Hand-over after the visit to a regional water authority

The authority mows flood banks, ditches and the solar fields beside its pumping stations. Men with brush cutters do the steep parts now, and two have been hurt. It will tender for a radio-controlled hybrid tracked slope mower: petrol for the mowing, battery power for travel, so that it can drive up a trailer ramp with the engine stopped. We would plan for 500 a year, as other authorities copy these tenders.

What they need:
- 70 cm cut, with the height set from the radio between 40 and 100 mm.
- Work on 30 degree banks in any direction, at 2.5 km/h or more, with 2.4 kW rated for travel.
- Two hours' mowing on a tank.
- At most 1,100 mm long and 1,300 mm wide for the trailer bed, and 700 mm high to pass under the solar panels. At most 320 kg, with four lashing points.
- 24 V on board, for the depot chargers. Their workshop services engines governed at 3,600 rpm and wants to keep to those.
- Operator up to 100 m away. The engine must stop by itself if the radio link is lost or the machine begins to roll over.

It will stand out in the rain and work in wet grass and dust, among hidden stones, with walkers on the path above. The tender gives points for repairs that the authority's own fitters can do with ordinary spanners.

The budget is about €15,000 a machine, so we should aim at a works cost of €6,500.

Our works is an ordinary farm-machinery maker: machining, sheet metal, welding, painting and assembly. Regular suppliers do castings, forgings, plastic and rubber mouldings, pressings, extrusions, gears, hydraulics, heat treatment and electronics.

The designer's answer:

**What a 30 degree bank asks**

I start with a weight of 285 kg, or 2,796 N. Straight up the bank the tracks must push 2,796 × sin 30° = 1,398 N, so 699 N each. Turning adds scrub: at a friction of 0.6 and 696 mm between the end wheels, 0.6 × 2,796 × 0.696 / 4 = 292 N·m, which is 292 N per track at 1,000 mm track spacing. The track's cords run 96 mm from the sprocket's axis, so the worst side needs (699 + 292) × 0.096 = 95 N·m.

The 2.4 kW becomes two 1,200 W brushless motors at 3,000 rpm. Through 38:1 each gives 130 N·m rated and 260 peak, at 79 rpm. That is about 47 m/min, or 2.8 km/h. A worm reducer would hold the machine on the bank by itself, but it wastes battery power. I take two helical stages and a spring brake on the motor. The brake holds 6 × 38 = 228 N·m at the sprocket, against the 67 N·m that one track needs to stand still.

Climbing at full speed takes 1,398 N × 0.79 m/s = 1.1 kW before losses, so a 1.5 kW alternator on the engine leaves 0.4 kW for losses, rolling and scrub. Whether that carries the average work has to be measured on a bank. Two 12 V, 22 Ah batteries are to cover peaks and the trailer ramp.

**A 70 cm cut under 700 mm**

A horizontal flail shaft would need a right-angle drive from a vertical engine. Two swinging knives on a carrier can hang straight on the crankshaft, and they fold back from a stone. That is the cheapest drive there is, and the cost aim decides for it.

The next choice is what moves when the cutting height changes. With the engine fixed to the chassis and a belt to a floating deck, the 60 mm range puts the belt 30 mm out of line each way. Over 400 mm between shafts that is 4 degrees, and a V-belt wants well under one. So engine, alternator and cutter all ride on the deck, which hangs on four equal 110 mm arms and stays level. The moving mass is about 82 kg by my estimate. The actuators' levers are 122 mm, so they need 82 × 9.81 × 110 / 122 = 725 N together. I fit two of 1,500 N, with 100 mm of stroke for 90 mm of lift. Their screws lock themselves.

The height adds up from the raised cut: deck top at 205 mm above the turf, 6 mm of engine plate, 50 mm posts that make room for the belt, and 314 mm of engine. That ends at 575, under a hood at 610.

The high deck decides the track's shape. With a low, flat track, gearbox, motor and brake (55 + 123 + 32 = 210 mm) would have to fit in the 53 mm between deck and track, or the cut would shrink. I lift the sprocket to 378 mm instead, which makes the track a triangle, and put the drive above the deck.

Each knife weighs about 0.197 kg, with its centre 295 mm out. At 377 rad/s it pulls 0.197 × 0.295 × 377² = 8.3 kN. A hardened bush with a 16 mm pilot in the 9.53 mm carrier takes this at 101 MPa of shear, where 42CrMo4 tempered to a yield of 900 stands about 520, so the bolt isn't loaded in shear; it clamps, and keeps the bush from tipping. The tips pass 19 mm inside the deck's skirts. Chain curtains close both ends against thrown stones.

**Keeping the tracks on and the frame straight**

The wheels run between two rows of horns on the bought rubber track. Guide skids between the wheels keep the horns in line when the bank pushes the track sideways. The front idler sits in a fork in slots, and an M10 screw sets it: 30 mm back to fit a track and 25 mm on as it wears.

The sprocket hangs 57 mm outside its bearing. At peak torque the track pulls 260 / 0.096 = 2,708 N, and 2,708 × 57.5 mm on a 30 mm shaft gives 59 MPa of bending, beside 49 MPa of shear from the torque. The track's own tension and the keyway's notch come on top, and the shaft's fatigue must be worked out with them before release. The bearing sits in a tube welded through the side plate. I weld the tube to the gearbox's flange first and bore both seats in line, because no frame this size stays true enough after welding.

Side plates are 6.35 mm S235 and track beams 4.76 mm S355. If one track carries the whole machine, the beam's top sees 2,796 N × 88 mm at the side plate. Over the 642 mm where the two are welded, 4.76 mm plate sees 101 of S355's 355 MPa, before the four gussets help.

The skins are 1.52 mm DC01. I estimate hood, nose, trims and grilles at 12 kg; in the rails' 4.76 mm plate they would weigh about three times that, and use up most of the slack under 320.

**Made in hundreds, mended in a depot**

A moulded hood would look smoother, but a tool of, say, €40,000 puts €80 on each machine of the first year. Laser-cut, folded and welded sheet needs no such tool, so the body, deck, tank and cabinet are all made that way and powder-coated. Pins, hubs, wheels and spacers are turned. Only the sprocket is cast: its 56 mm hub, spoked web and 30 mm rim would waste most of a solid blank. Engine, gearmotors, actuators, tracks, bearings, alternator and most electrics are bought; the control board is made to our own layout.

The cabinet closes the rear. Batteries, motor controllers and control board are fixed to its front wall. Filter mats cover the vents, and four holes drain the floor. Cables leave through grommets, and those to the lamps and actuators run in eyes under the body's shoulders. Those to the deck hang in loops, cut for the raised deck and slacker as it sinks. The aerial stands on the cabinet's roof, outside the steel box.

The frame is welded and coated first. Lift shafts, drives and wheels follow, then tank and side panels. The finished deck comes up from below onto four pins, and after it come the tracks, the electrics, the door and the hood. In service the hood stands open on two gas springs, and the grilles come away with the trims. A new belt passes through the deck round the crankshaft once the blade hub is off.

**Against the brief**

- Cut: met. The knives sweep 700 mm. Knives 7.5 mm shorter would leave 26 mm to the skirts, but sweep 685 mm, 15 short of 70 cm.
- Cutting height: met, 30 to 120 mm on hard ground and 20 to 110 with the lugs sunk in turf.
- Slope: drive and brake torque are met. Grip on wet grass, and the engine's oil and petrol supply at 30 degrees, are to be tested. Merely standing there takes a friction of tan 30° = 0.58, so if wet grass gives less, the tracks need other lugs. With the centre of mass an estimated 52 mm behind the middle and 300 mm up, it would tip backwards at about 45 degrees, so this is the weak direction.
- Speed and travel power: met, 2.8 km/h and 2.4 kW.
- Two hours on a tank: to be tested. The 7.5 litres allow 3.75 litres an hour. If the engine takes more, the tank must grow.
- Size: met as drawn, 999 × 1,150 × 623 mm over vents and screw heads. To be checked again with the cutter's new drive, which may raise the machine by 77 mm at most.
- Mass: met as drawn, 285 kg. That leaves 35 kg for the cutter's new drive, still to be checked.
- Lashing: met in number, four welded loops. Their strength under the straps' pull is not worked out yet, and must be before release.
- 24 V and 3,600 rpm: met.
- Trailer ramp on battery and 100 m of radio range: to be tested.
- Self-stop: provided. A lost link, 45 degrees of tilt sideways or 38 fore and aft drops a relay that earths the magneto. To be tested.
- Ordinary spanners: served by bolted wheels and drives, a pinned deck and standard bearings. Panels also need hexagon keys, and the wheels' bearings a press.
- Thrown stones: skirts and chain curtains are fitted, but still to be tested.
- Rain, wet grass and dust: served by powder coat, filter mats, grommets and drains. The cabinet's tightness is to be tested.
- Cost: not costed. Folded sheet and bought drives serve it; the cutter's new drive will add to it. The sum against €6,500 is due before we bid.

One weakness lies outside the brief, and the tender will find it. With no clutch or blade brake, the knives run on after a stop, for 10 to 15 s by my estimate, and their tips move at 0.35 × 377 = 132 m/s. Mower standards ask for 5 s and 96.5 m/s, so both are missed. That is the price of driving the cutter straight from the engine, and it must be settled before we bid. The model that follows can't be released until the cutter has a slower drive, which keeps the knives' tips below 96.5 m/s, and a clutch with a brake that stops them within 5 s. Their room, cost and mass are to be worked out. The model still has the direct drive, with no clutch or blade brake.

design.py (build123d, millimetres) builds the pieces and their assembly, and ends with product, the parts list, where each made piece names the folder of its shop programs. Part 1 of 5:

FILE: design.py
"""Radio-controlled hybrid tracked slope mower, 70 cm cut. +x is forward, +y is left; the deck is drawn fully raised."""

import math
from functools import cache

from build123d import *


def tan(degrees):
    return math.tan(math.radians(degrees))


def polar(radius, degrees):
    return radius * math.cos(math.radians(degrees)), radius * math.sin(math.radians(degrees))


# Sheet gauges and their inside bend radii
FOIL, SKIN, CASE, SHEET, PLATE, HEAVY, SLAB, BLOCK = 0.76, 1.52, 1.9, 3.04, 4.76, 6.35, 9.53, 12.7
SKIN_R, CASE_R, SHEET_R, PLATE_R, HEAVY_R = 2, 5, 3.5, 5, 6.5
EDGE_BREAK = 0.25  # large blanks are brushed on both faces before they are bent
RELIEF = 0.7  # a bend stops short of the corner where it meets another
CLEAR = {3: 3.4, 4: 4.8, 5: 5.8, 6: 7, 8: 9, 10: 11, 12: 13}  # screw clearance holes
CLINCH_HOLE = {4: 5.4, 5: 6.4, 6: 8.75}
SIDES = (1, -1)  # left, right: of paired copies the odd ones are on the left

# Rubber track 150 x 60 x 35, and its wheels
TRACK_Y, TRACK_W, LINKS = 500, 150, 35
LUG_H, CARCASS, CORD, HORN_H, HORN_GAP = 25, 13, 5, 22, 32  # the cords lie CORD below the inner face
POCKET_W, TOOTH_W, TOOTH_TIP_W = 16, 12, 8  # the wheels run on both sides of the pockets; the teeth enter wherever the horns let the track lie
SINK = 10  # heights count from the turf, into which the lugs sink so far; the assembly stands on hard ground, that much higher
BED_Z = LUG_H + CARCASS - SINK  # where the wheels run
SPROCKET_X, SPROCKET_Z, SPROCKET_R, TEETH, TOOTH_H, SPOKES = -180, 378, 91, 10, 10, 5
SPROCKET_HUB_D, SPROCKET_HUB = 68, (-38, 18)  # the hub's faces, outward from the middle of the track
IDLER_X, IDLER_Z, ROLLER_X, ROLLER_Z = 348, 90, 8, 78
IDLER_R, ROLLER_R = IDLER_Z - BED_Z, ROLLER_Z - BED_Z
AXLES = [(-IDLER_X, IDLER_Z), (ROLLER_X, ROLLER_Z), (IDLER_X, IDLER_Z)]
RIM_W, WHEEL_HUB_D, WHEEL_HUB_W = 30, 60, 36
WHEEL_BEARING, DRIVE_BEARING = (20, 47, 14), (30, 55, 13)  # 6204 and 6006: bore, outside, width
WHEEL_PIN_D = WHEEL_BEARING[0] - 0.04  # slides through the bearings once it is plated
WHEEL_SEAT = WHEEL_BEARING[1] - 0.03  # P7, as the outer rings turn; the bearings have C4 play to allow for it
TAKE_UP, SPARE_TAKE_UP = 30, 25  # back to fit the track, and on as it wears

# Track beam
BEAM_TOP, BEAM_LOW, RAIL_Y, BEAM_X, RAIL_NOSE_X = 121, 56, 31, (-335, 360), IDLER_X + SPARE_TAKE_UP + 19
RAIL_GAP = RAIL_Y - PLATE  # the rails are welded on gauge blocks 0.4 wider, and drawn as the axle bolts pull them in
SPACER_L, SPACER_BORE, PIN_TAPPED, PIN_DRILLED = 8.15, 20.5, 22, 28
FORK_SPACER_L = SPACER_L - PLATE
SKID_X, SKID_Z, SKID_PITCH, SKID_SPACER_L = (-181, 161), 79, 90, 11.12
FORK_X, FORK_TOP, TENSION_X, TENSION_Z, TENSION_L = 255, BEAM_TOP - PLATE - PLATE_R, 200, 141, 90
TALL_GUSSET_X, SHORT_GUSSET_X, GUSSET_W = (-118, 10), (-225, 160), 48

# Chassis
HALF, KNEE_Z, LEAN = 412, 345, 9  # half width; above the knee the sides lean in
INNER = HALF - HEAVY
SILL_Z, SILL_X, SILL_W = 329, (-100, 368), 32  # the side plate's folded top edge
PLATE_REAR_X, EAR_R, EAR_FOOT_Z, EAR_X = -339, 55, 352, SILL_X[0] - 4
SLIT, SLIT_SIZE = (-163, 147), (46, 6.5)  # in the side plate, between the rear gussets
TUBE, FRONT_TUBE, REAR_TUBE = 38.1, (382, 238), (-286, 350)  # cross tubes
FRONT_WALL, FRONT_R, REAR_WALL, REAR_R = 3, 5, 6.35, 9.5  # the rear one takes the drives' pull, and is tapped for the tank
LEG_Y, LEG_KNEE_Y, FRONT_LEG_L, DOUBLER = 378, 363, 142, (92, 48)  # legs brace the side plates against the tracks' overhang
BUMPER_X, BUMPER_Z, BUMPER_LOW, BUMPER_SLOPE = 482, 250, 228, 35
TIE_DOWN_W, TIE_DOWN_H, TIE_DOWN_OUT, TIE_DOWNS = 54, 37, 35, ((-419, 321), (388, 278))

# Track drive, inboard of the side plate
MOTOR_X, MOTOR_Z, MOTOR_D, MOTOR_END_Y, BRAKE_D, BRAKE_L, GLAND_OUT = -54, 433, 100, 378, 80, 32, 64
GEARBOX_Y, GEARBOX_W, GEARBOX_BOLTS, GEARBOX_PILOT, GEARBOX_EAR, FLANGE_T = 255, 55, 172, 55, 12, 11.5
MOTOR_WAY = math.degrees(math.atan2(MOTOR_Z - SPROCKET_Z, MOTOR_X - SPROCKET_X))
GEARBOX_EARS = [polar(GEARBOX_BOLTS / 2, MOTOR_WAY + 72 * k) for k in range(1, 5)]  # x and z from the sprocket's axis; the motor stands in the fifth place
RATIO, LAST_RATIO, LAST_CENTRES = 38, 6, 77  # two helical stages
GEAR_CENTRES = math.hypot(MOTOR_X - SPROCKET_X, MOTOR_Z - SPROCKET_Z)
LAYSHAFT_X, LAYSHAFT_Z = (a + (b - a) * LAST_CENTRES / GEAR_CENTRES for a, b in ((SPROCKET_X, MOTOR_X), (SPROCKET_Z, MOTOR_Z)))
AXLE_TUBE_D, AXLE_TUBE_BORE, AXLE_TUBE_END, DRIVE_BEARING_Y, BORING_STOCK = 63.5, 44.45, 460, 436, 0.8
RUN_OUT = (GEARBOX_PILOT + 1, 3)  # in the axle tube, for the tool that bores the flange
SHAFT_D, SHAFT_BODY_D, SEAL_D, SHAFT_THREAD_L = DRIVE_BEARING[0], 36, 38, 28
KEY_W, KEY_H, KEY_L, KEY_SINK = 8, 7, 50, 4  # keys to DIN 6885 A
KEYWAY, CIRCLIP_GROOVE = SHAFT_D / 2 - KEY_SINK + KEY_H + 0.3, (58, 2.15)  # groove to DIN 472
KEY_Y = (GEARBOX_Y - KEY_L / 2, TRACK_Y + SPROCKET_HUB[0] + 2 + KEY_L / 2)

# Cabinet
BACK_X, ROOF_X, FLOOR_Z, ROOF_Z, ROOF_CORNER = -484, -357, 227, 508, 18
DOOR_Z, DOOR_MARGIN, DOOR_GAP, DOOR_SCREW = (248, 482), 20, 2, (356, 458)
SEAT_Y, LINTEL_Z, DOOR_SEAL, DOOR_RIB, DOOR_RIB_Z = DOOR_SCREW[0] - 10, 471, (10, 9), (20, 600), 459  # the seal is squeezed to the seats' thickness
DRAINS, DRAIN_D = [(x, side * 395) for x in (-465, -375) for side in SIDES], 8
RATING, RATING_SIZE, RATING_RIVETS, RIVET_HOLE = (-292, 441), (108, 56), (96, 44), 3.1
VENT_Y, VENT_Z, VENT_SIZE, VENT_SCREWS = 202, 347, 128, 107
PULL_Z, PULL_SIZE, PULL_HOLE, PULL_STUDS = 437, (110, 64), (78, 38), 94
BREAKER_POCKET, CHARGER_POCKET, POCKET_TILT = (-403, 424, 68, 116, 38), (-407, 444, 60, 56, 30), 5  # x, z, width, height, depth
BEACON, BEACON_SCREWS, STOP_BUTTON, ANTENNA = (-402, -58), (50, 82), (-400, -172), (-402, -252)

# On the bulkhead, as y and z
BULKHEAD_X = -360  # its rear face
BATTERY, BATTERY_Y, STRAP_Z, STRAP_H, STRAP_SCREWS = (77, 181, 170), 90.6, 370, 44, (404, 28)
PAD, PAD_SQUEEZED = (70, 12, 6), 4
BATTERY_X, BATTERY_TOP, POLE_X, POLE_PITCH, POLE_D, POLE_H = BULKHEAD_X - BATTERY[0] / 2, FLOOR_Z + CASE + BATTERY[2], -12, 150, 14, 12
CONTROLLER_Y, CONTROLLER_Z, CONTROLLER_SCREWS = 285, 335, (80, 146)
BOARD, BOARD_SIZE, BOARD_SCREWS, BOARD_T, BOARD_LIFT = (60, 446), (200, 66), (190, 38), 2, 8
PLUGS = {name: (y, z) for z, row in (
    (471, {"hour meter": 112, "left actuator": 94, "left lamp": 74, "beacon": 54, "right lamp": 30, "right actuator": 8, "stop": -18}),
    (421, {"engine": 134, "supply": 108, "left controller": 84, "fuel pump": 64, "right controller": 18, "contactor": -2, "receiver": -20})) for name, y in row.items()}
RECEIVER, CONTACTOR, HOUR_METER, EARTH, UNIT_SCREWS = (-100, 426), (-364, 295), (202, 440), (368, 310), 62
ALTERNATOR_FUSE, CHARGING_FUSE, BOARD_FUSE, FUSE_HOLDER = (-195, 420), (-195, 446), (-100, 459), (44, 20, 24)
GROMMETS, GROMMET_HOLE = [(side * y, z) for y, z in ((258, 455), (308, 455), (207, 285)) for side in SIDES], 28

# Body panels
DECKLINE_Z = 542  # top of the trims and of the hood's margins
LEDGE_Z, LEDGE_Y, TRIM_Y = DECKLINE_Z - SKIN, 296, 318
EYE_X, EYE_Y, EYE_DROP = (-229, 10, 200), 322, 26  # cable eyes under the ledges
EYE_Z = LEDGE_Z - SKIN - EYE_DROP
HINGE_X, HINGE_Z, HINGE_Y, HINGE_W, HINGE_LEAF, HINGE_SCREWS, HOOD_OPEN = 337, 516, 83, 54, 5, (18, 30), 95
NOSE_TIP, NOSE_TOP_Y, CHIN_Y, KINK_Y = (506, 206, 401), 133, 173, 262
TRIM_TIP, FLANK_FOOT = (406, 441), (374, 401, SILL_Z)
TRIM_WINDOW = [(286, 426), (286, 437), (171, 507), (-245, 507), (-262, 398)]
TRIM_SCREWS, TRIM_TOP_SCREWS, TRIM_TOP_Y = ((-327, 416), (358, 456)), (-237, 147), 363
GRILLE_SCREWS, GRILLE_TOP_Z, GRILLE_REAR_X = ((-289, 422), (-30, 517), (273, 456)), 526, -305
HEX_FLATS, HEX_PITCH, COWL_D, COWL_WALL, COWL_Y = 17, 21, 88.9, 1.5, (386, 416)
HOOD_Z, HOOD_REAR, HOOD_FRONT, HOOD_SIDE_LEAN, HOOD_REAR_LEAN, APRON_SLOPE = 610, (-303, 214), (239, 162), 27.5, 29, 8
RED_FOOT, RED_SCREW, BRACE_SCREWS = (292, 135), (162, 72), ((-96, 72), (-96, -72), (33, 0))
GRID_X, GRID_PITCH, GRID_CELL, GRID_COLUMNS = -258, (32.3, 15), (24, 10), 14
LATCH_Z, LATCH_Y, LATCH_SCREWS, CATCH_Y = 526, 286, 20, 337
LAMP_SCREWS, LAMP_CORNERS, GUARD_H = ((270, 21), (385, 18), (382, 105)), ((281, 24), (379, 24), (379, 95)), 16  # across and up the bumper

# Deck lift
LIFT, STROKE, ARM = 90, 100, 110
SWING = math.degrees(math.asin(LIFT / 2 / ARM))
LEVER, TIE_LEVER = STROKE * ARM / LIFT, 62
CROSS_X, CROSS_Z, CROSS_D, CROSS_WALL, CROSS_BORE, CROSS_SEAT = (332, -225), 270, 28.575, 3, 23, 24
CROSS_HALF, STUB_D, STUB_SCREWS = INNER - 2.5, 20, 36
LIFT_Y, FORK_GAP, PIN_D, PIN_GRIP = 341, 22, 10, 35.5
ARM_PIN, LEVER_PIN, TIE_PIN = polar(ARM, 180 - SWING), polar(LEVER, 90 - SWING), polar(TIE_LEVER, 90 - SWING)
TIE_STAND, ROD_END_W, ROD_END_L, ROD_END_BALL = 10, 14, 43, 19.05
TIE_Y = LIFT_Y - FORK_GAP / 2 - HEAVY - TIE_STAND - ROD_END_W / 2
ACTUATOR_SHUT, TIE_ROD_D, LUG_BAR, LUG_BORE = 205, 12.7, (31.75, 19.05), 12
ACTUATOR_X, ACTUATOR_Z = CROSS_X[0] + LEVER_PIN[0] - ACTUATOR_SHUT - STROKE, CROSS_Z + LEVER_PIN[1]
POST_X = ACTUATOR_X - 26

# Two gas springs of 100 N lift the hood from 20 degrees on, and stop it at their damped full length
STRUT_FOOT, STRUT_HEAD, STRUT_SEAT_Y, STRUT_SPACER_L, STRUT_TAPPED, STRUT_DRILLED = (POST_X, 400), (240, 518), 283, 5, 12, 15
STRUT_BODY, STRUT_ROD, STRUT_END, STRUT_EYE_W, SHOULDER_L = 180, 175, 16, 6, 12
STRUT_PISTON, STRUT_GUIDE_L = (12.8, 6), 16
STRUT_Y = STRUT_SEAT_Y - (STRUT_SPACER_L + SHOULDER_L) / 2
HINGE_STOP = HOOD_OPEN + 5  # the hinges' own stops bear the hood only while the springs are off
HOOD_RIB_X, HOOD_RIB_H, HOOD_RIB_END_H = 300, 20, 10

# Deck and chain curtains
DECK_Z, DECK_X, DECK_Y, SKIRT_Z, LIP_Z = 205, 475, 372, 98, 174
RIB_X, RIB_H = 104, 40
STRANDS, STRAND_PITCH, CHAIN_WIRE, CHAIN_PITCH, CHAIN_W, CHAIN_LINKS = 38, 19, 3.5, 28, 14, 4
CURTAIN_X, CURTAIN_Z, CURTAIN_ROD = DECK_X - SHEET - 6, 184, 5
STRAND_Y = [(k - (STRANDS - 1) / 2) * STRAND_PITCH for k in range(STRANDS)]
EYE_BOLT_Y = [k * 9 * STRAND_PITCH for k in range(-2, 3)]

# Engine, alternator and cutter
ENGINE_BOLTS, POST_L, CRANK_D, CRANK_KEY, CRANK_END_Z, CRANK_SHOULDER_Z = 254, 50, 25.4, 6.35, 170, 250
CRANK_BORE = CRANK_D + 0.04  # hub and pulley slide on the crankshaft once they are plated
ENGINE_Z, DIPSTICK = DECK_Z + HEAVY + POST_L, (55, -180, 44)
BELT_Z, PULLEY_D, PULLEY_LOW_Z, SMALL_PULLEY_D = 232, 118, 221, 60  # pitch diameters, for a V-belt of section A
ALTERNATOR_R, ALTERNATOR_WAY, ALTERNATOR_EARS = 274, -45, 160
ALTERNATOR = polar(ALTERNATOR_R, ALTERNATOR_WAY)
ALTERNATOR_BOLTS = [tuple(a + b for a, b in zip(ALTERNATOR, polar(side * ALTERNATOR_EARS / 2, ALTERNATOR_WAY + 90))) for side in SIDES]
ENGINE_PLATE_Z, GUARD_TALL, FENCE, FENCE_SCREW = DECK_Z + HEAVY, 44, 74, (-107, 18)  # round the belt, x runs toward the alternator
COVER_X, COVER_Y, COVER_SCREW = (104, 240), 60, (35, 72)
BELT_FIT, BELT_TAKE_UP = 20, 25  # the alternator slides in to fit the belt, and out to tension it
YOKE_X, YOKE_Y, POST_BAR, DRAW_Z = (ALTERNATOR_R - 54, ALTERNATOR_R + 45), 50, (25.4, 38.1), BELT_Z - ENGINE_PLATE_Z
DRAW_LUG_X, ALTERNATOR_EAR = YOKE_X[1] + BELT_TAKE_UP + 9, 16
SILENCER_Y, SILENCER_Z, TAIL_X, TAIL_TOP_Z = 196, 95, 250, 298  # the silencer's height counts from the engine's face
TAIL_D, TAIL_WALL, TAIL_R, TAIL_END, TAIL_SCREWS = 31.75, 1.5, 48, 50, 60
CUT_Z, BLADE_D, KNIFE_PIVOT, KNIFE_W, KNIFE_BUSH_D, HUB_BOLTS, HUB_FLANGE, HUB_RELIEF = 120 - SINK, 700, 250, 60, 22, 70, 14, 38
CARRIER_Z, CRANK_KEYWAY, KNIFE_BOLT_HOLE, PULLEY_W = CUT_Z + PLATE + 0.5, CRANK_D / 2 + 2.9, 12.2, 22
HUB_PILOT, KNIFE_PILOT, PILOT_L, BLADE_WASHER, KNIFE_WASHER = 38, 16, 8.5, (48, 11.5, 8), (30, 13, 6)  # hub and bushes stand in bored holes of the carrier

# Fuel tank, 7.5 litres
TANK_X, TANK_SIZE, TANK_BOLT_Y, NECK_D = -272, (144, 366, 150), 205, 48
TANK_Z = REAR_TUBE[1] + TUBE / 2 + PLATE
SUMP_X, SUMP_W, SUMP_H, SUMP_FLAT, SUMP_SLOPE, BOSS_L = -235, 50, 50, 12, 30, 14  # its floor is as steep as the rated slope
SUMP_HALF, SUMP_Z = SUMP_FLAT + SUMP_H / tan(SUMP_SLOPE), TANK_Z - SUMP_H - SKIN
PUMP_Y, NECK_TUBE, NECK_RELIEF = -145, (50.8, 41.275), (10, 14)

LOW, HIGH = (Align.CENTER, Align.CENTER, Align.MIN), (Align.CENTER, Align.CENTER, Align.MAX)
UP, DOWN, FORE, AFT = (0, 0, 1), (0, 0, -1), (1, 0, 0), (-1, 0, 0)


# ---------------------------------------------------------------- folded sheet

def normal(facet):
    return sum((a.cross(b) for a, b in zip(facet, facet[1:] + facet[:1])), Vector()).normalized()


def plane_of(*points):
    return Plane(Vector(points[0]), z_dir=normal([Vector(p) for p in points]))


def meet(a, b, c):
    """The corner where three planes meet."""
    turns = [(a, b, c), (b, c, a), (c, a, b)]
    return sum((q.z_dir.cross(r.z_dir) * p.z_dir.dot(p.origin) for p, q, r in turns), Vector()) / a.z_dir.dot(b.z_dir.cross(c.z_dir))


def station(x):
    return Plane.YZ.offset(x)


def buttock(y):
    return Plane((0, y, 0), z_dir=(0, 1, 0))


def level(z):
    return Plane.XY.offset(z)


def flipped(points):
    return [Vector(p.X, -p.Y, p.Z) for p in map(Vector, points)]


def whole(half):
    """A facet across the middle of the machine, from its left half."""
    return [*map(Vector, half), *flipped(half)[::-1]]


def flat_on(plane, points):
    return [tuple(plane.to_local_coords(Vector(p)))[:2] for p in points]


def folded(facets, t, r, inside, beside=(), seam=0.1, edge=0):
    """A sheet of thickness t behind the given outer facets. Each facet is bent, at inside radius r, from the first one
    that it shares an edge with. Its other shared edges, and those with the facets beside it, are open corner seams.
    The cut edges of the flats and of the corner reliefs are broken by edge."""
    faces = [[Vector(p) for p in facet] for facet in (*facets, *beside)]
    faces = [f if normal(f).dot(f[0] - Vector(inside)) > 0 else f[::-1] for f in faces]
    edges = [list(zip(f, f[1:] + f[:1])) for f in faces]
    back, bends, own = [[0.0] * len(f) for f in faces], {}, len(facets)
    for j in range(1, len(faces)):
        for i in range(min(j, own)):
            for m, (a, b) in enumerate(edges[i]):
                for n, (c, d) in enumerate(edges[j]):
                    way = (b - a).normalized()
                    in_line = (c - a).cross(way).length < 0.01 and (d - a).cross(way).length < 0.01
                    if not in_line or min((b - a).length, (c - a).dot(way)) - max(0, (d - a).dot(way)) < 1:
                        continue
                    turn = math.atan2(normal(faces[i]).cross(normal(faces[j])).dot(way), normal(faces[i]).dot(normal(faces[j])))
                    if j < own and j not in bends:
                        bends[j] = (i, m, n, turn)
                        back[i][m] = back[j][n] = (r + t * (turn > 0)) * math.tan(abs(turn) / 2)
                    else:
                        back[i][m] = back[j][n] = t * max(math.tan(turn / 2), 0) + seam * (j < own)
    bent_edges = {side for j, (i, m, n, _) in bends.items() for side in ((i, m), (j, n))}
    solids, trimmed = [], []
    for i in range(own):
        out, corners = normal(faces[i]), []
        inward = [out.cross((b - a).normalized()) for a, b in edges[i]]
        for m, p in enumerate(faces[i]):
            u, v, du, dv = inward[m - 1], inward[m], back[i][m - 1], back[i][m]
            corners.append(p + (u * (du - dv * u.dot(v)) + v * (dv - du * u.dot(v))) / (1 - u.dot(v) ** 2))
        trimmed.append(list(zip(corners, corners[1:] + corners[:1])))
        flat = Solid.extrude(Face(Wire.make_polygon(corners)), out * -t)
        cut = [(a + b) / 2 - out * depth for m, (a, b) in enumerate(trimmed[i]) if (i, m) not in bent_edges for depth in (0, t)]
        if edge and cut:
            flat = flat.chamfer(edge, None, [e for e in flat.edges() if any((e.center() - middle).length < 0.01 for middle in cut)])
        solids.append(flat)

    def relief(i, m):
        return RELIEF * ((i, m % len(faces[i])) in bent_edges)

    for j, (i, m, n, turn) in bends.items():
        (a, b), (c, d), out = trimmed[i][m], trimmed[j][n], normal(faces[i])
        way = (b - a).normalized()
        p = a + way * max(relief(i, m - 1), (d - a).dot(way) + relief(j, n + 1))
        q = a + way * min((b - a).length - relief(i, m + 1), (c - a).dot(way) - relief(j, n - 1))
        axis = Axis(p - out * (r + t), way) if turn > 0 else Axis(p + out * r, -way)
        strip = Solid.revolve(Face(Wire.make_polygon([p, q, q - out * t, p - out * t])), abs(math.degrees(turn)), axis)
        arcs = strip.edges().filter_by(GeomType.CIRCLE).sort_by(Axis(p, way))
        relieved = [arc for end, step in ((arcs[:2], -1), (arcs[2:], 1)) if relief(i, m + step) for arc in end]
        solids.append(strip.chamfer(edge, None, relieved) if edge and relieved else strip)
    return solids[0].fuse(*solids[1:]).clean()


def break_edges(sheet, t, edge):
    """Breaks the cut edges on the flats of the sheet that is being built."""
    if edge:
        flats = [face for face in sheet.faces().filter_by(GeomType.PLANE) if face.area > t * face.outer_wire().length / 2]
        folds = sheet.faces().filter_by(GeomType.CYLINDER).edges().filter_by(GeomType.LINE)
        chamfer([e for face in flats for e in face.edges() if not e.is_closed and e not in folds], edge)


def flared(opening, t, edge):
    """What an opening takes out of a sheet that lies under z = 0, with both its edges broken by edge."""
    with BuildPart() as slug:
        with BuildSketch(level(t)):
            add(opening)
        extrude(amount=-3 * t)
        if edge:
            with BuildSketch(level(-t - edge)):
                add(opening)
                offset(amount=2 * edge, kind=Kind.INTERSECTION)
            flare = extrude(amount=2 * edge, taper=45)
            mirror(flare, about=level(-t / 2))
    return slug.part


def bent(points, t, r):
    """The section of a bent strip: t thick to the left of the line through the points, with inside radii r."""
    line = [Vector(*p) for p in points]
    ways = [(b - a).normalized() for a, b in zip(line, line[1:])]
    lefts = [Vector(-w.Y, w.X) for w in (ways[0], *ways, ways[-1])]
    other = [p + (u + v) * (t / (1 + u.dot(v))) for p, u, v in zip(line, lefts, lefts[1:])]
    with BuildSketch() as strip:
        Polygon(*line, *other[::-1], align=None)
        for p, q, u, v in zip(line[1:], other[1:], ways, ways[1:]):
            for corner, radius in zip((p, q), (r + t, r) if u.cross(v).Z > 0 else (r, r + t)):
                fillet(strip.vertices().sort_by_distance(corner)[0], radius)
    return strip.sketch


def outline(points, radius=0):
    """A flat shape through the points, its corners rounded."""
    points = [Vector(*p) for p in points]
    with BuildSketch() as shape:
        Polygon(*(points if normal(points).Z > 0 else points[::-1]), align=None)
        if radius:
            fillet(shape.vertices(), radius)
    return shape.sketch


def belt_line(wheels, grow=0):
    """The closed line round wheels (x, y, radius) that are listed anticlockwise."""
    spans = []
    for (x0, y0, r0), (x1, y1, r1) in zip(wheels, wheels[1:] + wheels[:1]):
        way = math.degrees(math.atan2(y1 - y0, x1 - x0) - math.acos((r0 - r1) / math.hypot(x1 - x0, y1 - y0)))
        spans.append((Vector(x0, y0) + Vector(polar(r0 + grow, way)), Vector(x1, y1) + Vector(polar(r1 + grow, way))))
    edges = []
    for (a, b), (c, _) in zip(spans, spans[1:] + spans[:1]):
        edges += [Edge.make_line(a, b), Edge.make_tangent_arc(b, (b - a).normalized(), c)]
    return Wire(edges)


def turned(profile):
    """A round body about z from its half section, as (diameter, z)."""
    with BuildPart() as body:
        with BuildSketch(Plane.XZ):
            add(outline([(d / 2, z) for d, z in profile]))
        revolve(axis=Axis.Z)
    return body.part


def ring(outside, bore, length, edge=0):
    with BuildPart() as sleeve:
        with BuildSketch():
            Circle(outside / 2)
            Circle(bore / 2, mode=Mode.SUBTRACT)
        extrude(amount=length)
        if edge:
            chamfer(sleeve.edges().filter_by(GeomType.CIRCLE).group_by(SortBy.RADIUS)[-1], edge)
    return sleeve.part


def right_hand(left):
    with BuildPart() as right:
        add(left)
        mirror(about=Plane.XZ, mode=Mode.REPLACE)
    return right.part


def facing(origin, way, across=None):
    """A place whose z points along way."""
    return Plane(origin, z_dir=way, x_dir=across or (FORE if abs(Vector(way).X) < 1e-6 else (0, 1, 0))).location


def pair(x, y, z, way=1):
    """The same place on the left and on the right, with z pointing outward (or inward)."""
    return [facing((x, side * y, z), (0, side * way, 0)) for side in SIDES]


# ---------------------------------------------------------------- the body's planes and facets, left side

def side_y(z):
    return HALF - (z - KNEE_Z) * tan(LEAN)


def on_side(x, z, proud=0):
    return Vector(x, side_y(z) + proud / math.cos(math.radians(LEAN)), z)


def side_plane(side=1, proud=0):
    """The leaning side, with z pointing out and x forward."""
    return Plane((0, side * on_side(0, KNEE_Z, proud).Y, KNEE_Z), x_dir=FORE, z_dir=(0, side, tan(LEAN)))


def side_place(x, z, side=1, proud=0):
    plane = side_plane(side, proud)
    return plane.location * Pos(x, -side * (z - KNEE_Z) / math.cos(math.radians(LEAN)))


def side_flat(points):
    return flat_on(side_plane(), [on_side(x, z) for x, z in points])


CORE = (0, 0, 300)  # a point inside the body
HINGE, TIP = Vector(HINGE_X, NOSE_TOP_Y, HINGE_Z), on_side(*TRIM_TIP)
BROW = Plane(HINGE, x_dir=(0, 1, 0), z_dir=(HINGE_Z - NOSE_TIP[2], 0, NOSE_TIP[0] - HINGE_X))
APRON = Plane(HINGE, x_dir=(0, 1, 0), z_dir=(tan(APRON_SLOPE), 0, 1))
BUMPER = Plane((BUMPER_X, 0, BUMPER_Z), x_dir=(0, 1, 0), z_dir=(tan(BUMPER_SLOPE), 0, 1))
HOOD_BACK = Plane((HOOD_REAR[0], 0, HOOD_Z), x_dir=(0, 1, 0), z_dir=(-1, 0, tan(HOOD_REAR_LEAN)))
HOOD_SIDE = plane_of((*HOOD_REAR, HOOD_Z), (*HOOD_FRONT, HOOD_Z), (HOOD_REAR[0], HOOD_REAR[1] + tan(HOOD_SIDE_LEAN), HOOD_Z - 1))
WING = plane_of(HINGE, NOSE_TIP, TIP)
CHIN_FOOT = BUMPER.from_local_coords((CHIN_Y, 3, 1))
CHEEK = plane_of(NOSE_TIP, CHIN_FOOT, TIP)
KINK, BROW_CORNER = meet(WING, level(LEDGE_Z), buttock(KINK_Y)), meet(WING, level(LEDGE_Z), side_plane())
BROW_TOP = HINGE + (Vector(NOSE_TIP) - HINGE).normalized() * 2.5
CHEEK_FOOT = meet(CHEEK, level(SILL_Z), buttock(FLANK_FOOT[1]))
CREASE_END = on_side(EAR_X + 0.05, 373.5)

BROW_FACET = whole([BROW_TOP, NOSE_TIP])
WING_FACET = [BROW_TOP, Vector(NOSE_TIP), TIP, BROW_CORNER, KINK]
CHIN_FACET = whole([NOSE_TIP, CHIN_FOOT])
CHEEK_FACET = [Vector(NOSE_TIP), CHIN_FOOT, CHEEK_FOOT, TIP]
FLANK = plane_of(TIP, CHEEK_FOOT, CREASE_END)
FLANK_FACET = [TIP, CHEEK_FOOT, meet(FLANK, level(SILL_Z + 0.1), station(CREASE_END.X)), CREASE_END]


def crease_z(x):
    return CREASE_END.Z + (x - CREASE_END.X) * (TIP.Z - CREASE_END.Z) / (TIP.X - CREASE_END.X)


def ear_z(x):
    """The rising rear edge of the side plate's ear."""
    return EAR_FOOT_Z + (x - PLATE_REAR_X) * tan(29)


def roof_edge_x(z):
    """The cabinet's slanted front edge."""
    return PLATE_REAR_X + (z - KNEE_Z) * (ROOF_X - PLATE_REAR_X) / (ROOF_Z - KNEE_Z)


GRILLE_FRONT = [(200, GRILLE_TOP_Z), (310, 457), (310, crease_z(310) + 0.8)]
ARCH_REAR_X = meet(HOOD_BACK, level(LEDGE_Z), buttock(0)).X + 4
ARCH_FACET = [BROW_CORNER, TIP, *(on_side(x, z) for x, z in (
    (311, crease_z(311)), (311, 457.5), (200.5, GRILLE_TOP_Z + 1), (GRILLE_REAR_X - 1, GRILLE_TOP_Z + 1), (GRILLE_REAR_X - 1, ear_z(GRILLE_REAR_X) + 0.5),
    (roof_edge_x(EAR_FOOT_Z + 1), EAR_FOOT_Z + 1), (ROOF_X, ROOF_Z), (ARCH_REAR_X, LEDGE_Z)))]
LEDGE_FACET = [BROW_CORNER, on_side(ARCH_REAR_X, LEDGE_Z), Vector(ARCH_REAR_X, LEDGE_Y, LEDGE_Z), meet(WING, level(LEDGE_Z), buttock(LEDGE_Y))]

HOOD_EDGE = WING.offset(-1.5)  # the hood's front edge stands back from the nose
HOOD_KINK = meet(HOOD_EDGE, level(DECKLINE_Z), buttock(KINK_Y))
APRON_FRONT = APRON.from_local_coords((0, 2.5))
HOOD_KNEE = meet(HOOD_SIDE, level(DECKLINE_Z), station(215))
APRON_WING = plane_of(APRON_FRONT, HOOD_KINK, HOOD_KNEE)
HOOD_TOE = meet(HOOD_SIDE, APRON_WING, station(RED_FOOT[0]))
HOOD_HEEL = meet(HOOD_SIDE, level(DECKLINE_Z), HOOD_BACK)
MARGIN_HEEL = meet(HOOD_BACK, level(DECKLINE_Z), buttock(TRIM_Y - 2))
HOOD_SIDE_FACET = [Vector(*HOOD_REAR, HOOD_Z), Vector(*HOOD_FRONT, HOOD_Z), HOOD_TOE, HOOD_KNEE, HOOD_HEEL]
MARGIN_FACET = [HOOD_HEEL, HOOD_KNEE, HOOD_KINK, meet(HOOD_EDGE, level(DECKLINE_Z), buttock(TRIM_Y - 2)), MARGIN_HEEL]
HOOD_SKIRT_Z = ROOF_Z + 3


def outer_plane(facet):
    """A body facet's plane, with z pointing out and x along its first edge."""
    out = normal(facet)
    return Plane(facet[0], x_dir=facet[1] - facet[0], z_dir=out * math.copysign(1, out.dot(facet[0] - Vector(CORE))))


def latch_place(y, side):
    """On the hood's rear slope, with x pointing outward."""
    return Plane(meet(HOOD_BACK, level(LATCH_Z), buttock(side * y)), x_dir=(0, side, 0), z_dir=HOOD_BACK.z_dir).location


def hinge_screws(plane, way):
    """Four screws beside the hinge line, on the nose (way -1) or on the hood (way 1)."""
    return [plane.location * Pos(side * HINGE_Y + step * HINGE_SCREWS[1] / 2 - NOSE_TOP_Y, way * HINGE_SCREWS[0]) for step in SIDES for side in SIDES]


def pocket_place(pocket, side):
    return side_place(*pocket[:2], side) * Rot(0, 0, -side * POCKET_TILT)


def on_bulkhead(y, z, lift=0):
    return facing((BULKHEAD_X - lift, y, z), AFT, (0, -1, 0))


def on_door(y, z, lift=0):
    return facing((BACK_X - lift, y, z), AFT, (0, -1, 0))


def grid(dx, dy):
    return [Pos(i * dx / 2, j * dy / 2) for i in SIDES for j in SIDES]


def two(dx):
    return [Pos(i * dx / 2, 0) for i in SIDES]


CONTROLLER_HOLES = [on_bulkhead(side * CONTROLLER_Y, CONTROLLER_Z) * hole for side in SIDES for hole in grid(*CONTROLLER_SCREWS)]
CONTACTOR_AT = on_bulkhead(*CONTACTOR) * Rot(0, 0, 90)
UNIT_HOLES = [at * hole for at in (CONTACTOR_AT, *(on_bulkhead(*unit) for unit in (RECEIVER, HOUR_METER, ALTERNATOR_FUSE, CHARGING_FUSE, BOARD_FUSE))) for hole in two(UNIT_SCREWS)]
RIVET_HOLES = [on_door(*RATING) * hole for hole in grid(*RATING_RIVETS)]
STRAP_HOLES = [on_bulkhead(0, STRAP_Z) * hole for hole in grid(*STRAP_SCREWS)]
BOARD_HOLES = [on_bulkhead(*BOARD) * hole for hole in grid(*BOARD_SCREWS)]
VENT_HOLES = [on_door(side * VENT_Y, VENT_Z) * hole for side in SIDES for hole in grid(VENT_SCREWS, VENT_SCREWS)]
BEACON_HOLES = [Pos(*BEACON, ROOF_Z) * hole for hole in grid(*BEACON_SCREWS)]
LAMP_HOLES = [BUMPER.location * Pos(side * u, v) for u, v in LAMP_SCREWS for side in SIDES]
LATCH_HOLES = [latch_place(LATCH_Y, side) * hole for hole in two(LATCH_SCREWS) for side in SIDES]
STUB_HOLES = [at * hole for x in CROSS_X for hole in two(STUB_SCREWS) for at in pair(x, HALF, CROSS_Z)]
BREAKER_SCREWS, CHARGER_SCREWS = 92, 38


def through(places, d, depth=SHEET + 1):
    """Holes square to a sheet, into the part that is being built."""
    with Locations(*places):
        Cylinder(d / 2, 2 * depth, mode=Mode.SUBTRACT)


# ---------------------------------------------------------------- nose, shoulders and trim

def make_nose(edge=EDGE_BREAK):
    facets = [BROW_FACET, WING_FACET, flipped(WING_FACET), CHIN_FACET, CHEEK_FACET, flipped(CHEEK_FACET)]
    beside = [turn(facet) for facet in (FLANK_FACET, ARCH_FACET, LEDGE_FACET) for turn in (list, flipped)]
    slots = []
    for cheek in facets[-2:]:
        plane = outer_plane(cheek)
        tip, chin, foot, corner = (Vector(p) for p in flat_on(plane, cheek))
        for k in range(8):
            share = 0.11 + 0.11 * k
            top, low = tip + (corner - tip) * share, chin + (foot - chin) * share
            way = (low - top).normalized()
            at = Location((top + way * 15 + low - way * (38 - 2.5 * k)) / 2, math.degrees(math.atan2(way.Y, way.X)))
            slots.append(plane.location * at * flared(RectangleRounded((low - top).length - 53 + 2.5 * k, 13, 1.5), SKIN, edge))
    with BuildPart() as nose:
        add(folded(facets, SKIN, SKIN_R, CORE, beside, edge=edge))
        add(slots, mode=Mode.SUBTRACT)
        with Locations(*[BROW.location * Pos(side * HINGE_Y - NOSE_TOP_Y, 0) for side in SIDES]):
            Box(HINGE_W + 2, 18, 2 * SHEET, mode=Mode.SUBTRACT)  # notches for the hinge knuckles
        through(hinge_screws(BROW, -1), CLEAR[5])
    return nose.part


@cache
def make_flank_left(edge=EDGE_BREAK):
    with BuildPart() as flank:
        add(folded([FLANK_FACET], SKIN, SKIN_R, CORE, [CHEEK_FACET, ARCH_FACET], edge=edge))
    return flank.part


def make_flank_right(edge=EDGE_BREAK):
    return right_hand(make_flank_left(edge))


@cache
def make_shoulder_left(edge=EDGE_BREAK):
    """The arch under the red trim; the hood shuts on its ledge."""
    with BuildPart() as shoulder:
        add(folded([ARCH_FACET, LEDGE_FACET], SKIN, SKIN_R, CORE, [WING_FACET, FLANK_FACET], edge=edge))
        through([side_place(x, z) for x, z in TRIM_SCREWS], CLINCH_HOLE[5])
        through([Pos(x, TRIM_TOP_Y, LEDGE_Z) for x in TRIM_TOP_SCREWS], CLINCH_HOLE[5])
    return shoulder.part


def make_shoulder_right(edge=EDGE_BREAK):
    return right_hand(make_shoulder_left(edge))


def make_cable_eye():
    """Hangs under a ledge, and keeps the lamp's and the actuator's cable off the drive"""
    half = GROMMET_HOLE / 2 + 7
    with BuildPart() as eye:
        with BuildSketch():
            Circle(half)
            Rectangle(2 * half, EYE_DROP, align=(Align.CENTER, Align.MIN))
            Circle(GROMMET_HOLE / 2, mode=Mode.SUBTRACT)
        extrude(amount=PLATE)
    return eye.part


@cache
def make_trim_left(edge=EDGE_BREAK):
    face, top, front = side_plane(1, SKIN), level(DECKLINE_Z), WING.offset(1)
    crown, heel, inner_heel = meet(face, top, front), meet(face, top, HOOD_BACK), meet(buttock(TRIM_Y), top, HOOD_BACK)
    hip = meet(face, level(HOOD_SKIRT_Z), HOOD_BACK)
    leg = [(-283, ear_z(-283) + 4), (roof_edge_x(EAR_FOOT_Z + 4), EAR_FOOT_Z + 4)]
    band = [crown, *(on_side(x, z, SKIN) for x, z in (TRIM_TIP, *TRIM_WINDOW, *leg)), hip, heel]
    cap = [crown, heel, inner_heel, meet(buttock(TRIM_Y), top, front)]
    tail = [heel, hip, meet(buttock(TRIM_Y), level(HOOD_SKIRT_Z), HOOD_BACK), inner_heel]
    with BuildPart() as trim:
        add(folded([cap, band, tail], SKIN, SKIN_R, CORE, edge=edge))
        through([side_place(x, z, 1, SKIN) for x, z in TRIM_SCREWS] + [Pos(x, TRIM_TOP_Y, DECKLINE_Z) for x in TRIM_TOP_SCREWS], CLEAR[6])
        through([side_place(x, z, 1, SKIN) for x, z in GRILLE_SCREWS], CLEAR[4])
    return trim.part


def make_trim_right(edge=EDGE_BREAK):
    return right_hand(make_trim_left(edge))


def make_catch():
    """The hook that a latch's bail draws on; both its edges seat in the bail's round end, so that the hood can't rise; welded to the trim."""
    with BuildPart() as catch:
        with BuildSketch(Plane.XZ):
            add(outline([(-9, 0), (16, 0), (16, 2), (3, 3), (0, 5), (0, 11), (4, 13), (4, 17), (-6, 17), (-9, 12)], 0.8))
        extrude(amount=BLOCK / 2, both=True)
    return catch.part


@cache
def make_grille_left(edge=EDGE_BREAK):
    ear = [(SILL_X[0] - 1, crease_z(SILL_X[0]) + 0.8), (-140, 424), (-168, 438), (-204, 433), (GRILLE_REAR_X, ear_z(GRILLE_REAR_X) + 4)]
    cowl, *screws = side_flat([(MOTOR_X, MOTOR_Z), *GRILLE_SCREWS])
    blank = outline(side_flat([(GRILLE_REAR_X, GRILLE_TOP_Z), *GRILLE_FRONT, *ear])).face()
    row_pitch = HEX_PITCH * math.sqrt(3) / 2
    cells = side_flat([(-262 + HEX_PITCH * (k + row % 2 / 2), 499 - row * row_pitch) for row in range(7) for k in range(28)])
    cells = [c for c in cells if blank.is_inside(c) and blank.outer_wire().distance_to(c) > 11.5
             and math.dist(c, cowl) > COWL_D / 2 + 13 and all(math.dist(c, s) > 17 for s in screws)]
    cell = flared(RegularPolygon(HEX_FLATS / 2, 6, major_radius=False, rotation=30), SKIN, edge)
    with BuildPart() as grille:
        with BuildSketch(side_plane()):
            add(blank)
        extrude(amount=-SKIN)
        break_edges(grille, SKIN, edge)
        with BuildSketch(side_plane()):
            with Locations(cowl):
                Circle(COWL_D / 2 + 0.9)
            with Locations(*screws):
                Circle(CLINCH_HOLE[4] / 2)
        extrude(amount=-SKIN, mode=Mode.SUBTRACT)
        with Locations(side_plane()), Locations(*cells):
            add(cell, mode=Mode.SUBTRACT, clean=False)
    return grille.part


def make_grille_right(edge=EDGE_BREAK):
    return right_hand(make_grille_left(edge))


def make_cowl_ring():
    return ring(COWL_D, COWL_D - 2 * COWL_WALL, COWL_Y[1] - COWL_Y[0])


def make_cowl_face():
    with BuildPart() as face:
        with BuildSketch():
            Circle(COWL_D / 2)
            with Locations(*[at for at in HexLocations(7, 7, 7) if at.position.length < COWL_D / 2 - 8]):
                RegularPolygon(5, 6, major_radius=False, mode=Mode.SUBTRACT)
        extrude(amount=SKIN)
    return face.part


# ---------------------------------------------------------------- hood

def make_hood(edge=EDGE_BREAK):
    top = whole([(*HOOD_REAR, HOOD_Z), (*HOOD_FRONT, HOOD_Z)])
    back = whole([(*HOOD_REAR, HOOD_Z), HOOD_HEEL, MARGIN_HEEL, meet(HOOD_BACK, level(HOOD_SKIRT_Z), buttock(TRIM_Y - 2))])
    wing = [APRON_FRONT, HOOD_KINK, HOOD_KNEE, HOOD_TOE]
    facets = [top, HOOD_SIDE_FACET, flipped(HOOD_SIDE_FACET), back, MARGIN_FACET, flipped(MARGIN_FACET)]
    screws = [*BRACE_SCREWS, *((RED_SCREW[0], side * RED_SCREW[1]) for side in SIDES)]
    cells = [(GRID_X + i * GRID_PITCH[0], (j + 0.5) * GRID_PITCH[1]) for i in range(GRID_COLUMNS) for j in range(-11, 11)]
    cells = [(x, y) for x, y in cells if abs(y) < meet(HOOD_SIDE, level(HOOD_Z), station(x)).Y - 40
             and not any(abs(x - u) < 16 and abs(y - v) < 12 for u, v in screws)]
    cell, slots = flared(Rectangle(*GRID_CELL), SKIN, edge), []
    for side, facet in zip(SIDES, facets[1:3]):
        for k in range(29):
            x, foot = 22 + 17 * k, 56 + 0.4 * k
            slot = outline([(x - 4.5, side * 20), (x + 4.5, side * 20), (x + 4.5 + (foot - 20) / 4, side * foot), (x - 4.5 + (foot - 20) / 4, side * foot)])
            slots.append(outer_plane(facet).location * flared(slot, SKIN, edge))
    with BuildPart() as hood:
        add(folded(facets, SKIN, SKIN_R, CORE, [wing, flipped(wing)], edge=edge))
        through(LATCH_HOLES, CLINCH_HOLE[4])
        through([Pos(*screw, HOOD_Z) for screw in screws], CLEAR[5])
        add(slots, mode=Mode.SUBTRACT, clean=False)
        with Locations(level(HOOD_Z)), Locations(*cells):
            add(cell, mode=Mode.SUBTRACT, clean=False)
    return hood.part


def make_hood_apron(edge=EDGE_BREAK):
    fold = meet(APRON, APRON_WING, station(RED_FOOT[0] - 14))
    slit = [meet(APRON_WING, HOOD_SIDE.offset(-2.6), station(x)) for x in (HOOD_TOE.X, RED_FOOT[0] - 26)]
    wing = [APRON_FRONT, HOOD_KINK, HOOD_KNEE, HOOD_TOE, *slit, fold]
    with BuildPart() as apron:
        add(folded([whole([APRON_FRONT, fold]), wing, flipped(wing)], SKIN, SKIN_R, CORE, [MARGIN_FACET, flipped(MARGIN_FACET)], edge=edge))
        with Locations(*[APRON.location * Pos(side * HINGE_Y - NOSE_TOP_Y, 0) for side in SIDES]):
            Box(HINGE_W + 2, 12, 2 * SHEET, mode=Mode.SUBTRACT)  # notches for the hinge knuckles
        through(hinge_screws(APRON, 1), CLEAR[5])
    return apron.part

def make_hood_front(edge=EDGE_BREAK):
    """The red front of the hood; two fingers reach back under the hood's top."""
    under, (x, y) = HOOD_Z - SKIN, RED_SCREW
    crown = Vector(HOOD_FRONT[0] + 2, HOOD_FRONT[1] - 4, under)
    foot = meet(APRON.offset(1.4), station(RED_FOOT[0]), buttock(RED_FOOT[1]))
    wing = [crown, foot, meet(APRON_WING.offset(1.4), HOOD_SIDE.offset(-3), station(RED_FOOT[0] - 14))]
    flange = whole([crown, (x + 45, crown.Y, under), (x + 45, y + 11, under), (x - 11, y + 11, under), (x - 11, y - 11, under), (x + 45, y - 11, under)])
    middle = Vector((crown.X + foot.X) / 2, 0, (crown.Z + foot.Z) / 2)
    slot = flared(SlotOverall(78, 29, rotation=90), SKIN, edge)
    with BuildPart() as front:
        add(folded([whole([crown, foot]), flange, wing, flipped(wing)], SKIN, SKIN_R, CORE, edge=edge))
        with Locations(Plane(middle, x_dir=(0, 1, 0), z_dir=(crown.Z - foot.Z, 0, foot.X - crown.X))), Locations((0, -2)), GridLocations(73, 0, 3, 1):
            add(slot, mode=Mode.SUBTRACT)
        through([Pos(x, side * y, under) for side in SIDES], CLINCH_HOLE[5])
    return front.part


def make_hood_brace():
    """Stiffens the pierced top over the engine's fan."""
    with BuildPart() as brace:
        with BuildSketch():
            for a, b in zip(BRACE_SCREWS, BRACE_SCREWS[1:] + BRACE_SCREWS[:1]):
                SlotCenterPoint((Vector(a) + Vector(b)) / 2, a, 16)
            with Locations(*BRACE_SCREWS):
                Circle(5 / 2, mode=Mode.SUBTRACT)
        extrude(amount=-HEAVY)
    return brace.part


def make_strut_lug():
    """Welded under the hood's margin; the origin is its tapped hole"""
    top = DECKLINE_Z - SKIN - STRUT_HEAD[1]
    with BuildPart() as lug:
        with BuildSketch(Plane.XZ):
            Circle(9)
            add(outline([(-70, top - 5), (7, top - 5), (7, top), (-70, top)]))
            make_hull()
            Circle(5 / 2, mode=Mode.SUBTRACT)
        extrude(amount=SLAB / 2, both=True)
    return lug.part


def make_hood_rib(edge=EDGE_BREAK):
    """Stands on edge under the apron, and carries the gas springs' push from their lugs to the hinges"""
    apron, wing, down = APRON.offset(-SKIN), APRON_WING.offset(-SKIN), Vector(DOWN)
    knee, end = meet(apron, wing, station(HOOD_RIB_X)), Vector(STRUT_HEAD[0] + 6, STRUT_SEAT_Y, DECKLINE_Z - SKIN)
    heel = knee + down * HOOD_RIB_H
    arm = [knee, meet(wing, level(end.Z), plane_of(heel, knee, end)), end, end + down * HOOD_RIB_END_H, heel]
    with BuildPart() as rib:
        add(folded([whole([knee, heel]), arm, flipped(arm)], SHEET, SHEET_R, CORE, edge=edge))
    return rib.part


# ---------------------------------------------------------------- lamp guards

def make_guard_base():
    with BuildPart() as base:
        with BuildSketch():
            with Locations(*LAMP_SCREWS):
                Circle(7)
            make_hull()
            add(lamp_window(), mode=Mode.SUBTRACT)
            with Locations(*LAMP_SCREWS):
                Circle(CLEAR[4] / 2, mode=Mode.SUBTRACT)
        extrude(amount=SKIN)
    return base.part


def lamp_corners(inset):
    """The lamp's triangle, drawn in by inset all round."""
    a, b, c = (Vector(p) for p in LAMP_CORNERS)
    sides = [(b - c).length, (c - a).length, (a - b).length]
    middle, radius = (a * sides[0] + b * sides[1] + c * sides[2]) / sum(sides), (b - a).cross(c - a).length / sum(sides)
    return [middle + (p - middle) * (1 - inset / radius) for p in (a, b, c)]


def lamp_window(play=0):
    return outline([(p.X, p.Y) for p in lamp_corners(4 + play)], 4)


@cache
def make_lamp_guard_left():
    low, top = [p + Vector(0, 0, SKIN + 0.4) for p in lamp_corners(0)], [p + Vector(0, 0, SKIN + GUARD_H) for p in lamp_corners(4)]
    walls = [[top[k - 1], top[k], low[k], low[k - 1]] for k in range(3)]
    with BuildPart() as guard:
        add(folded([top, *walls], SKIN, SKIN_R, (sum(low, Vector()) / 3)))
        with BuildSketch(level(SKIN + GUARD_H)):
            with Locations((top[1].X - 40, top[1].Y + 30)), GridLocations(9, 0, 8, 1):
                Rectangle(6.5, 80)
            add(outline([(p.X, p.Y) for p in lamp_corners(10)]), mode=Mode.INTERSECT)
        extrude(amount=-SHEET, mode=Mode.SUBTRACT)
        for a, b, c, d in walls:
            count = round((b - a).length / 13) - 1
            spots = [(a + (b - a) * (k + 1) / (count + 1)) * 0.36 + (d + (c - d) * (k + 1) / (count + 1)) * 0.64 for k in range(count)]
            through([Plane(p, z_dir=normal([a, b, c, d])).location for p in spots], 5.5, SKIN + 0.5)
    return guard.part


def make_lamp_guard_right():
    return right_hand(make_lamp_guard_left())


# ---------------------------------------------------------------- cabinet

def cabinet_section(inset):
    """The cabinet seen from behind, as y and z, inset from its outside."""
    half = [(HALF - inset, FLOOR_Z + inset), (HALF - inset, KNEE_Z), (side_y(ROOF_Z - inset) - inset * 1.02, ROOF_Z - inset)]
    return half + [(-y, z) for y, z in half[::-1]]


def door_opening(play=0):
    half = [(HALF - DOOR_MARGIN - play, DOOR_Z[0] + play), (HALF - DOOR_MARGIN - play, KNEE_Z), (side_y(DOOR_Z[1]) - DOOR_MARGIN - play, DOOR_Z[1] - play)]
    return outline(half + [(-y, z) for y, z in half[::-1]], 14 - play)


def make_cabinet(edge=EDGE_BREAK):
    """A tray with the door opening in its back; the seams are welded and ground."""
    foot, knee = Vector(BACK_X, HALF, FLOOR_Z), Vector(BACK_X, HALF, KNEE_Z)
    eave, ridge = on_side(BACK_X, ROOF_Z - ROOF_CORNER), on_side(BACK_X, ROOF_Z) - Vector(0, ROOF_CORNER, 0)
    point, front = on_side(ROOF_X, ROOF_Z), Vector(PLATE_REAR_X, HALF, KNEE_Z)
    back, roof = whole([foot, knee, eave, ridge]), whole([ridge, point])
    floor = whole([foot, (ROOF_X, HALF, FLOOR_Z)])
    sides = [[foot, knee, front, Vector(PLATE_REAR_X, HALF, FLOOR_Z)], [knee, eave, point, front], [eave, ridge, point]]
    windows = [pocket_place(pocket, side) * flared(RectangleRounded(pocket[2] - 2 * SKIN, pocket[3] - 2 * SKIN, 2), CASE, edge) for pocket, side in ((CHARGER_POCKET, 1), (BREAKER_POCKET, -1))]
    drains = [Pos(*drain, FLOOR_Z + CASE) * flared(Circle(DRAIN_D / 2), CASE, edge) for drain in DRAINS]
    with BuildPart() as cabinet:
        add(folded([back, roof, floor, *sides, *map(flipped, sides)], CASE, CASE_R, (BACK_X + 60, 0, KNEE_Z), edge=edge))
        with Locations(station(BACK_X + CASE)):
            add(flared(door_opening(), CASE, edge), mode=Mode.SUBTRACT)
        add(windows + drains, mode=Mode.SUBTRACT)
        through(BEACON_HOLES, CLINCH_HOLE[4])
        through([Pos(*STOP_BUTTON, ROOF_Z)], 22.5)  # for a 22 mm stop button
        through([Pos(*ANTENNA, ROOF_Z), Pos(*BEACON, ROOF_Z)], 12.5)
    return cabinet.part


def make_bulkhead():
    """The cabinet's front wall; the electrics are screwed to it"""
    with BuildPart() as wall:
        with BuildSketch(station(BULKHEAD_X)):
            add(outline(cabinet_section(CASE + 0.2), 5))
            with Locations(*GROMMETS):
                Circle(GROMMET_HOLE / 2, mode=Mode.SUBTRACT)
        extrude(amount=PLATE)
        through(CONTROLLER_HOLES + UNIT_HOLES + STRAP_HOLES, 4, PLATE + 1)
        through(BOARD_HOLES, 3, PLATE + 1)
        through([on_bulkhead(*EARTH)], 6, PLATE + 1)
    return wall.part


def make_doubler():
    """Welded to the bulkhead: ahead of it, one ties in each side plate; behind it, one backs each rear tie-down"""
    with BuildPart() as plate:
        with BuildSketch():
            RectangleRounded(*DOUBLER, 4)
        extrude(amount=HEAVY)
    return plate.part


def pocket_tray(width, height, depth):
    """A recess in the cabinet's side, open toward +z."""
    rim = [Vector(i * width / 2, j * height / 2, -CASE) for i, j in ((1, 1), (-1, 1), (-1, -1), (1, -1))]
    bottom = [Vector(p.X, p.Y, -depth - SKIN) for p in rim]
    return folded([bottom, *([bottom[k - 1], bottom[k], rim[k], rim[k - 1]] for k in range(4))], SKIN, SKIN_R, (0, 0, -depth / 2))


def make_breaker_pocket():
    with BuildPart() as pocket:
        add(pocket_tray(*BREAKER_POCKET[2:]))
        through([Pos(0, side * BREAKER_SCREWS / 2, -BREAKER_POCKET[4]) for side in SIDES], CLINCH_HOLE[4])
        with Locations((0, 0, -BREAKER_POCKET[4])):
            Box(38, 66, 2 * SHEET, mode=Mode.SUBTRACT)
    return pocket.part


def make_charger_pocket():
    with BuildPart() as pocket:
        add(pocket_tray(*CHARGER_POCKET[2:]))
        through([Pos(0, 0, -CHARGER_POCKET[4]) * hole for hole in two(CHARGER_SCREWS)], CLINCH_HOLE[4])
        through([Pos(0, 0, -CHARGER_POCKET[4])], 23)
    return pocket.part


def make_door(edge=EDGE_BREAK):
    with BuildPart() as door:
        with BuildSketch(station(BACK_X)):
            add(door_opening(DOOR_GAP))
            with Locations(*[(side * VENT_Y, VENT_Z) for side in SIDES]):
                RectangleRounded(92, 98, 5, mode=Mode.SUBTRACT)
            with Locations((0, PULL_Z)):
                RectangleRounded(PULL_HOLE[0] + 1, PULL_HOLE[1] + 1, 3, mode=Mode.SUBTRACT)
        extrude(amount=CASE)
        break_edges(door, CASE, edge)
        through([on_door(side * DOOR_SCREW[0], DOOR_SCREW[1]) for side in SIDES], 7.5)
        through([on_door(0, PULL_Z) * hole for hole in two(PULL_STUDS)], CLEAR[4])
        through(VENT_HOLES, CLINCH_HOLE[4])
        through(RIVET_HOLES, RIVET_HOLE + 0.2)  # with room for the powder coat
    return door.part


def make_rating_plate():
    with BuildPart() as plate:
        with BuildSketch():
            RectangleRounded(*RATING_SIZE, 2)
            with GridLocations(*RATING_RIVETS, 2, 2):
                Circle(RIVET_HOLE / 2, mode=Mode.SUBTRACT)
        extrude(amount=FOIL)
    return plate.part


def make_door_rib():
    """Stands on edge behind the door's top, and keeps it straight against the seal"""
    with BuildPart() as rib:
        with BuildSketch() as strip:
            Rectangle(*DOOR_RIB, align=(Align.MIN, Align.CENTER))
            fillet(strip.vertices().group_by(Axis.X)[-1], 12)
        extrude(amount=CASE / 2, both=True)
    return rib.part


def make_lintel():
    """Hangs from the roof behind the door's top edge, and carries the seal"""
    with BuildPart() as lintel:
        with BuildSketch(Plane.YZ):
            Rectangle(2 * (SEAT_Y + 14), ROOF_Z - CASE - LINTEL_Z, align=(Align.CENTER, Align.MIN))
        extrude(amount=CASE)
    return lintel.part


def make_door_tongue():
    """Hooks the door's lower edge behind the cabinet's sill"""
    with BuildPart() as tongue:
        with BuildSketch():
            RectangleRounded(600, 28, 4)
        extrude(amount=CASE)
    return tongue.part


def make_door_seat():
    """Behind each end of the door opening; takes the door screw"""
    z, edge, top = DOOR_SCREW[1], HALF - DOOR_MARGIN, side_y(DOOR_Z[1]) - DOOR_MARGIN
    with BuildPart() as seat:
        with BuildSketch():
            add(outline([(edge + 9, 262), (edge + 9, KNEE_Z), (top + 7, DOOR_Z[1] + 9), (SEAT_Y, DOOR_Z[1] + 9), (SEAT_Y, z - 10), (edge - 22, z - 46), (edge - 12, KNEE_Z), (edge - 12, 262)], 4))
            with Locations(DOOR_SCREW):
                Circle(6 / 2, mode=Mode.SUBTRACT)
        extrude(amount=HEAVY / 2, both=True)
    return seat.part


def make_battery_strap():
    """Draws both batteries against the bulkhead, and holds them down and together, through foam pads; its coat insulates it"""
    half, out, top = BATTERY_Y + BATTERY[1] / 2 + PAD_SQUEEZED + SHEET, BATTERY[0] + PAD_SQUEEZED + SHEET, BATTERY_TOP - STRAP_Z + PAD_SQUEEZED + SHEET
    low, high, toe, reach = -STRAP_H / 2, STRAP_H / 2, STRAP_SCREWS[0] / 2 + 10, BATTERY[0] - PAD[1]
    face = [(-half, low, out), (half, low, out), (half, top, out), (-half, top, out)]
    lip = [(x, top, z) for x, z in ((8 - half, out), (half - 8, out), (half - 8, reach), (8 - half, reach))]
    legs = [[(side * half, y, z) for y, z in ((low, out), (high, out), (high, SHEET), (low, SHEET))] for side in SIDES]
    feet = [[(side * x, y, SHEET) for x, y in ((half, low), (half, high), (toe, high), (toe, low))] for side in SIDES]
    with BuildPart() as strap:
        add(folded([face, lip, *legs, *feet], SHEET, SHEET_R, (0, 0, -50)))
        through(grid(*STRAP_SCREWS), CLEAR[5])
    return strap.part


def make_control_board():
    """Receives the radio's commands, reads the tilt, and switches lift, engine and lamps"""
    with BuildPart() as board:
        with BuildSketch():
            Rectangle(*BOARD_SIZE)
            with GridLocations(*BOARD_SCREWS, 2, 2):
                Circle(3.2 / 2, mode=Mode.SUBTRACT)
        extrude(amount=BOARD_T)
    return board.part


# ---------------------------------------------------------------- chassis

@cache
def make_side_plate_left(edge=EDGE_BREAK):
    bend = HEAVY_R + HEAVY
    toe = BUMPER_Z + (BUMPER_X - SILL_X[1]) * tan(BUMPER_SLOPE) - SILL_Z + bend
    ear = [(EAR_X, SILL_Z - bend - 3), (EAR_X, 372), (-168, ear_z(-168)), (PLATE_REAR_X, EAR_FOOT_Z)]
    with BuildPart() as plate:
        with BuildSketch(Plane.XZ.offset(-HALF)) as web:
            add(outline([(-300, BEAM_TOP - PLATE), (342, BEAM_TOP - PLATE), (342, 190), (378, 216), (410, 216), (424, BUMPER_LOW), (BUMPER_X, BUMPER_LOW), (BUMPER_X, BUMPER_Z),
                         (SILL_X[1] + toe / tan(BUMPER_SLOPE), SILL_Z - bend), (SILL_X[0], SILL_Z - bend), (SILL_X[0], SILL_Z - bend - 3), *ear, (PLATE_REAR_X, FLOOR_Z), (-300, 190)]))
            fillet(web.vertices().sort_by(Axis.Y)[-1], EAR_R - 10)
            with Locations((SPROCKET_X, SPROCKET_Z)):
                Circle(AXLE_TUBE_D / 2 + 0.15, mode=Mode.SUBTRACT)
            with Locations(*[(x, CROSS_Z) for x in CROSS_X]):
                Circle(STUB_D / 2 + 0.15, mode=Mode.SUBTRACT)
            with Locations(SLIT):
                SlotOverall(*SLIT_SIZE, rotation=90, mode=Mode.SUBTRACT)
        extrude(amount=HEAVY)
        break_edges(plate, HEAVY, edge)
        with BuildSketch(station(SILL_X[0])):
            add(bent([(HALF, SILL_Z - bend - 2), (HALF, SILL_Z), (HALF - SILL_W, SILL_Z)], HEAVY, HEAVY_R))
        extrude(amount=SILL_X[1] - SILL_X[0])
        if edge:
            chamfer(plate.edges().filter_by(Axis.X).group_by(Axis.Y)[0], edge)
        through(STUB_HOLES[::2], 6, HEAVY + 1)
    return plate.part


def make_side_plate_right(edge=EDGE_BREAK):
    return right_hand(make_side_plate_left(edge))
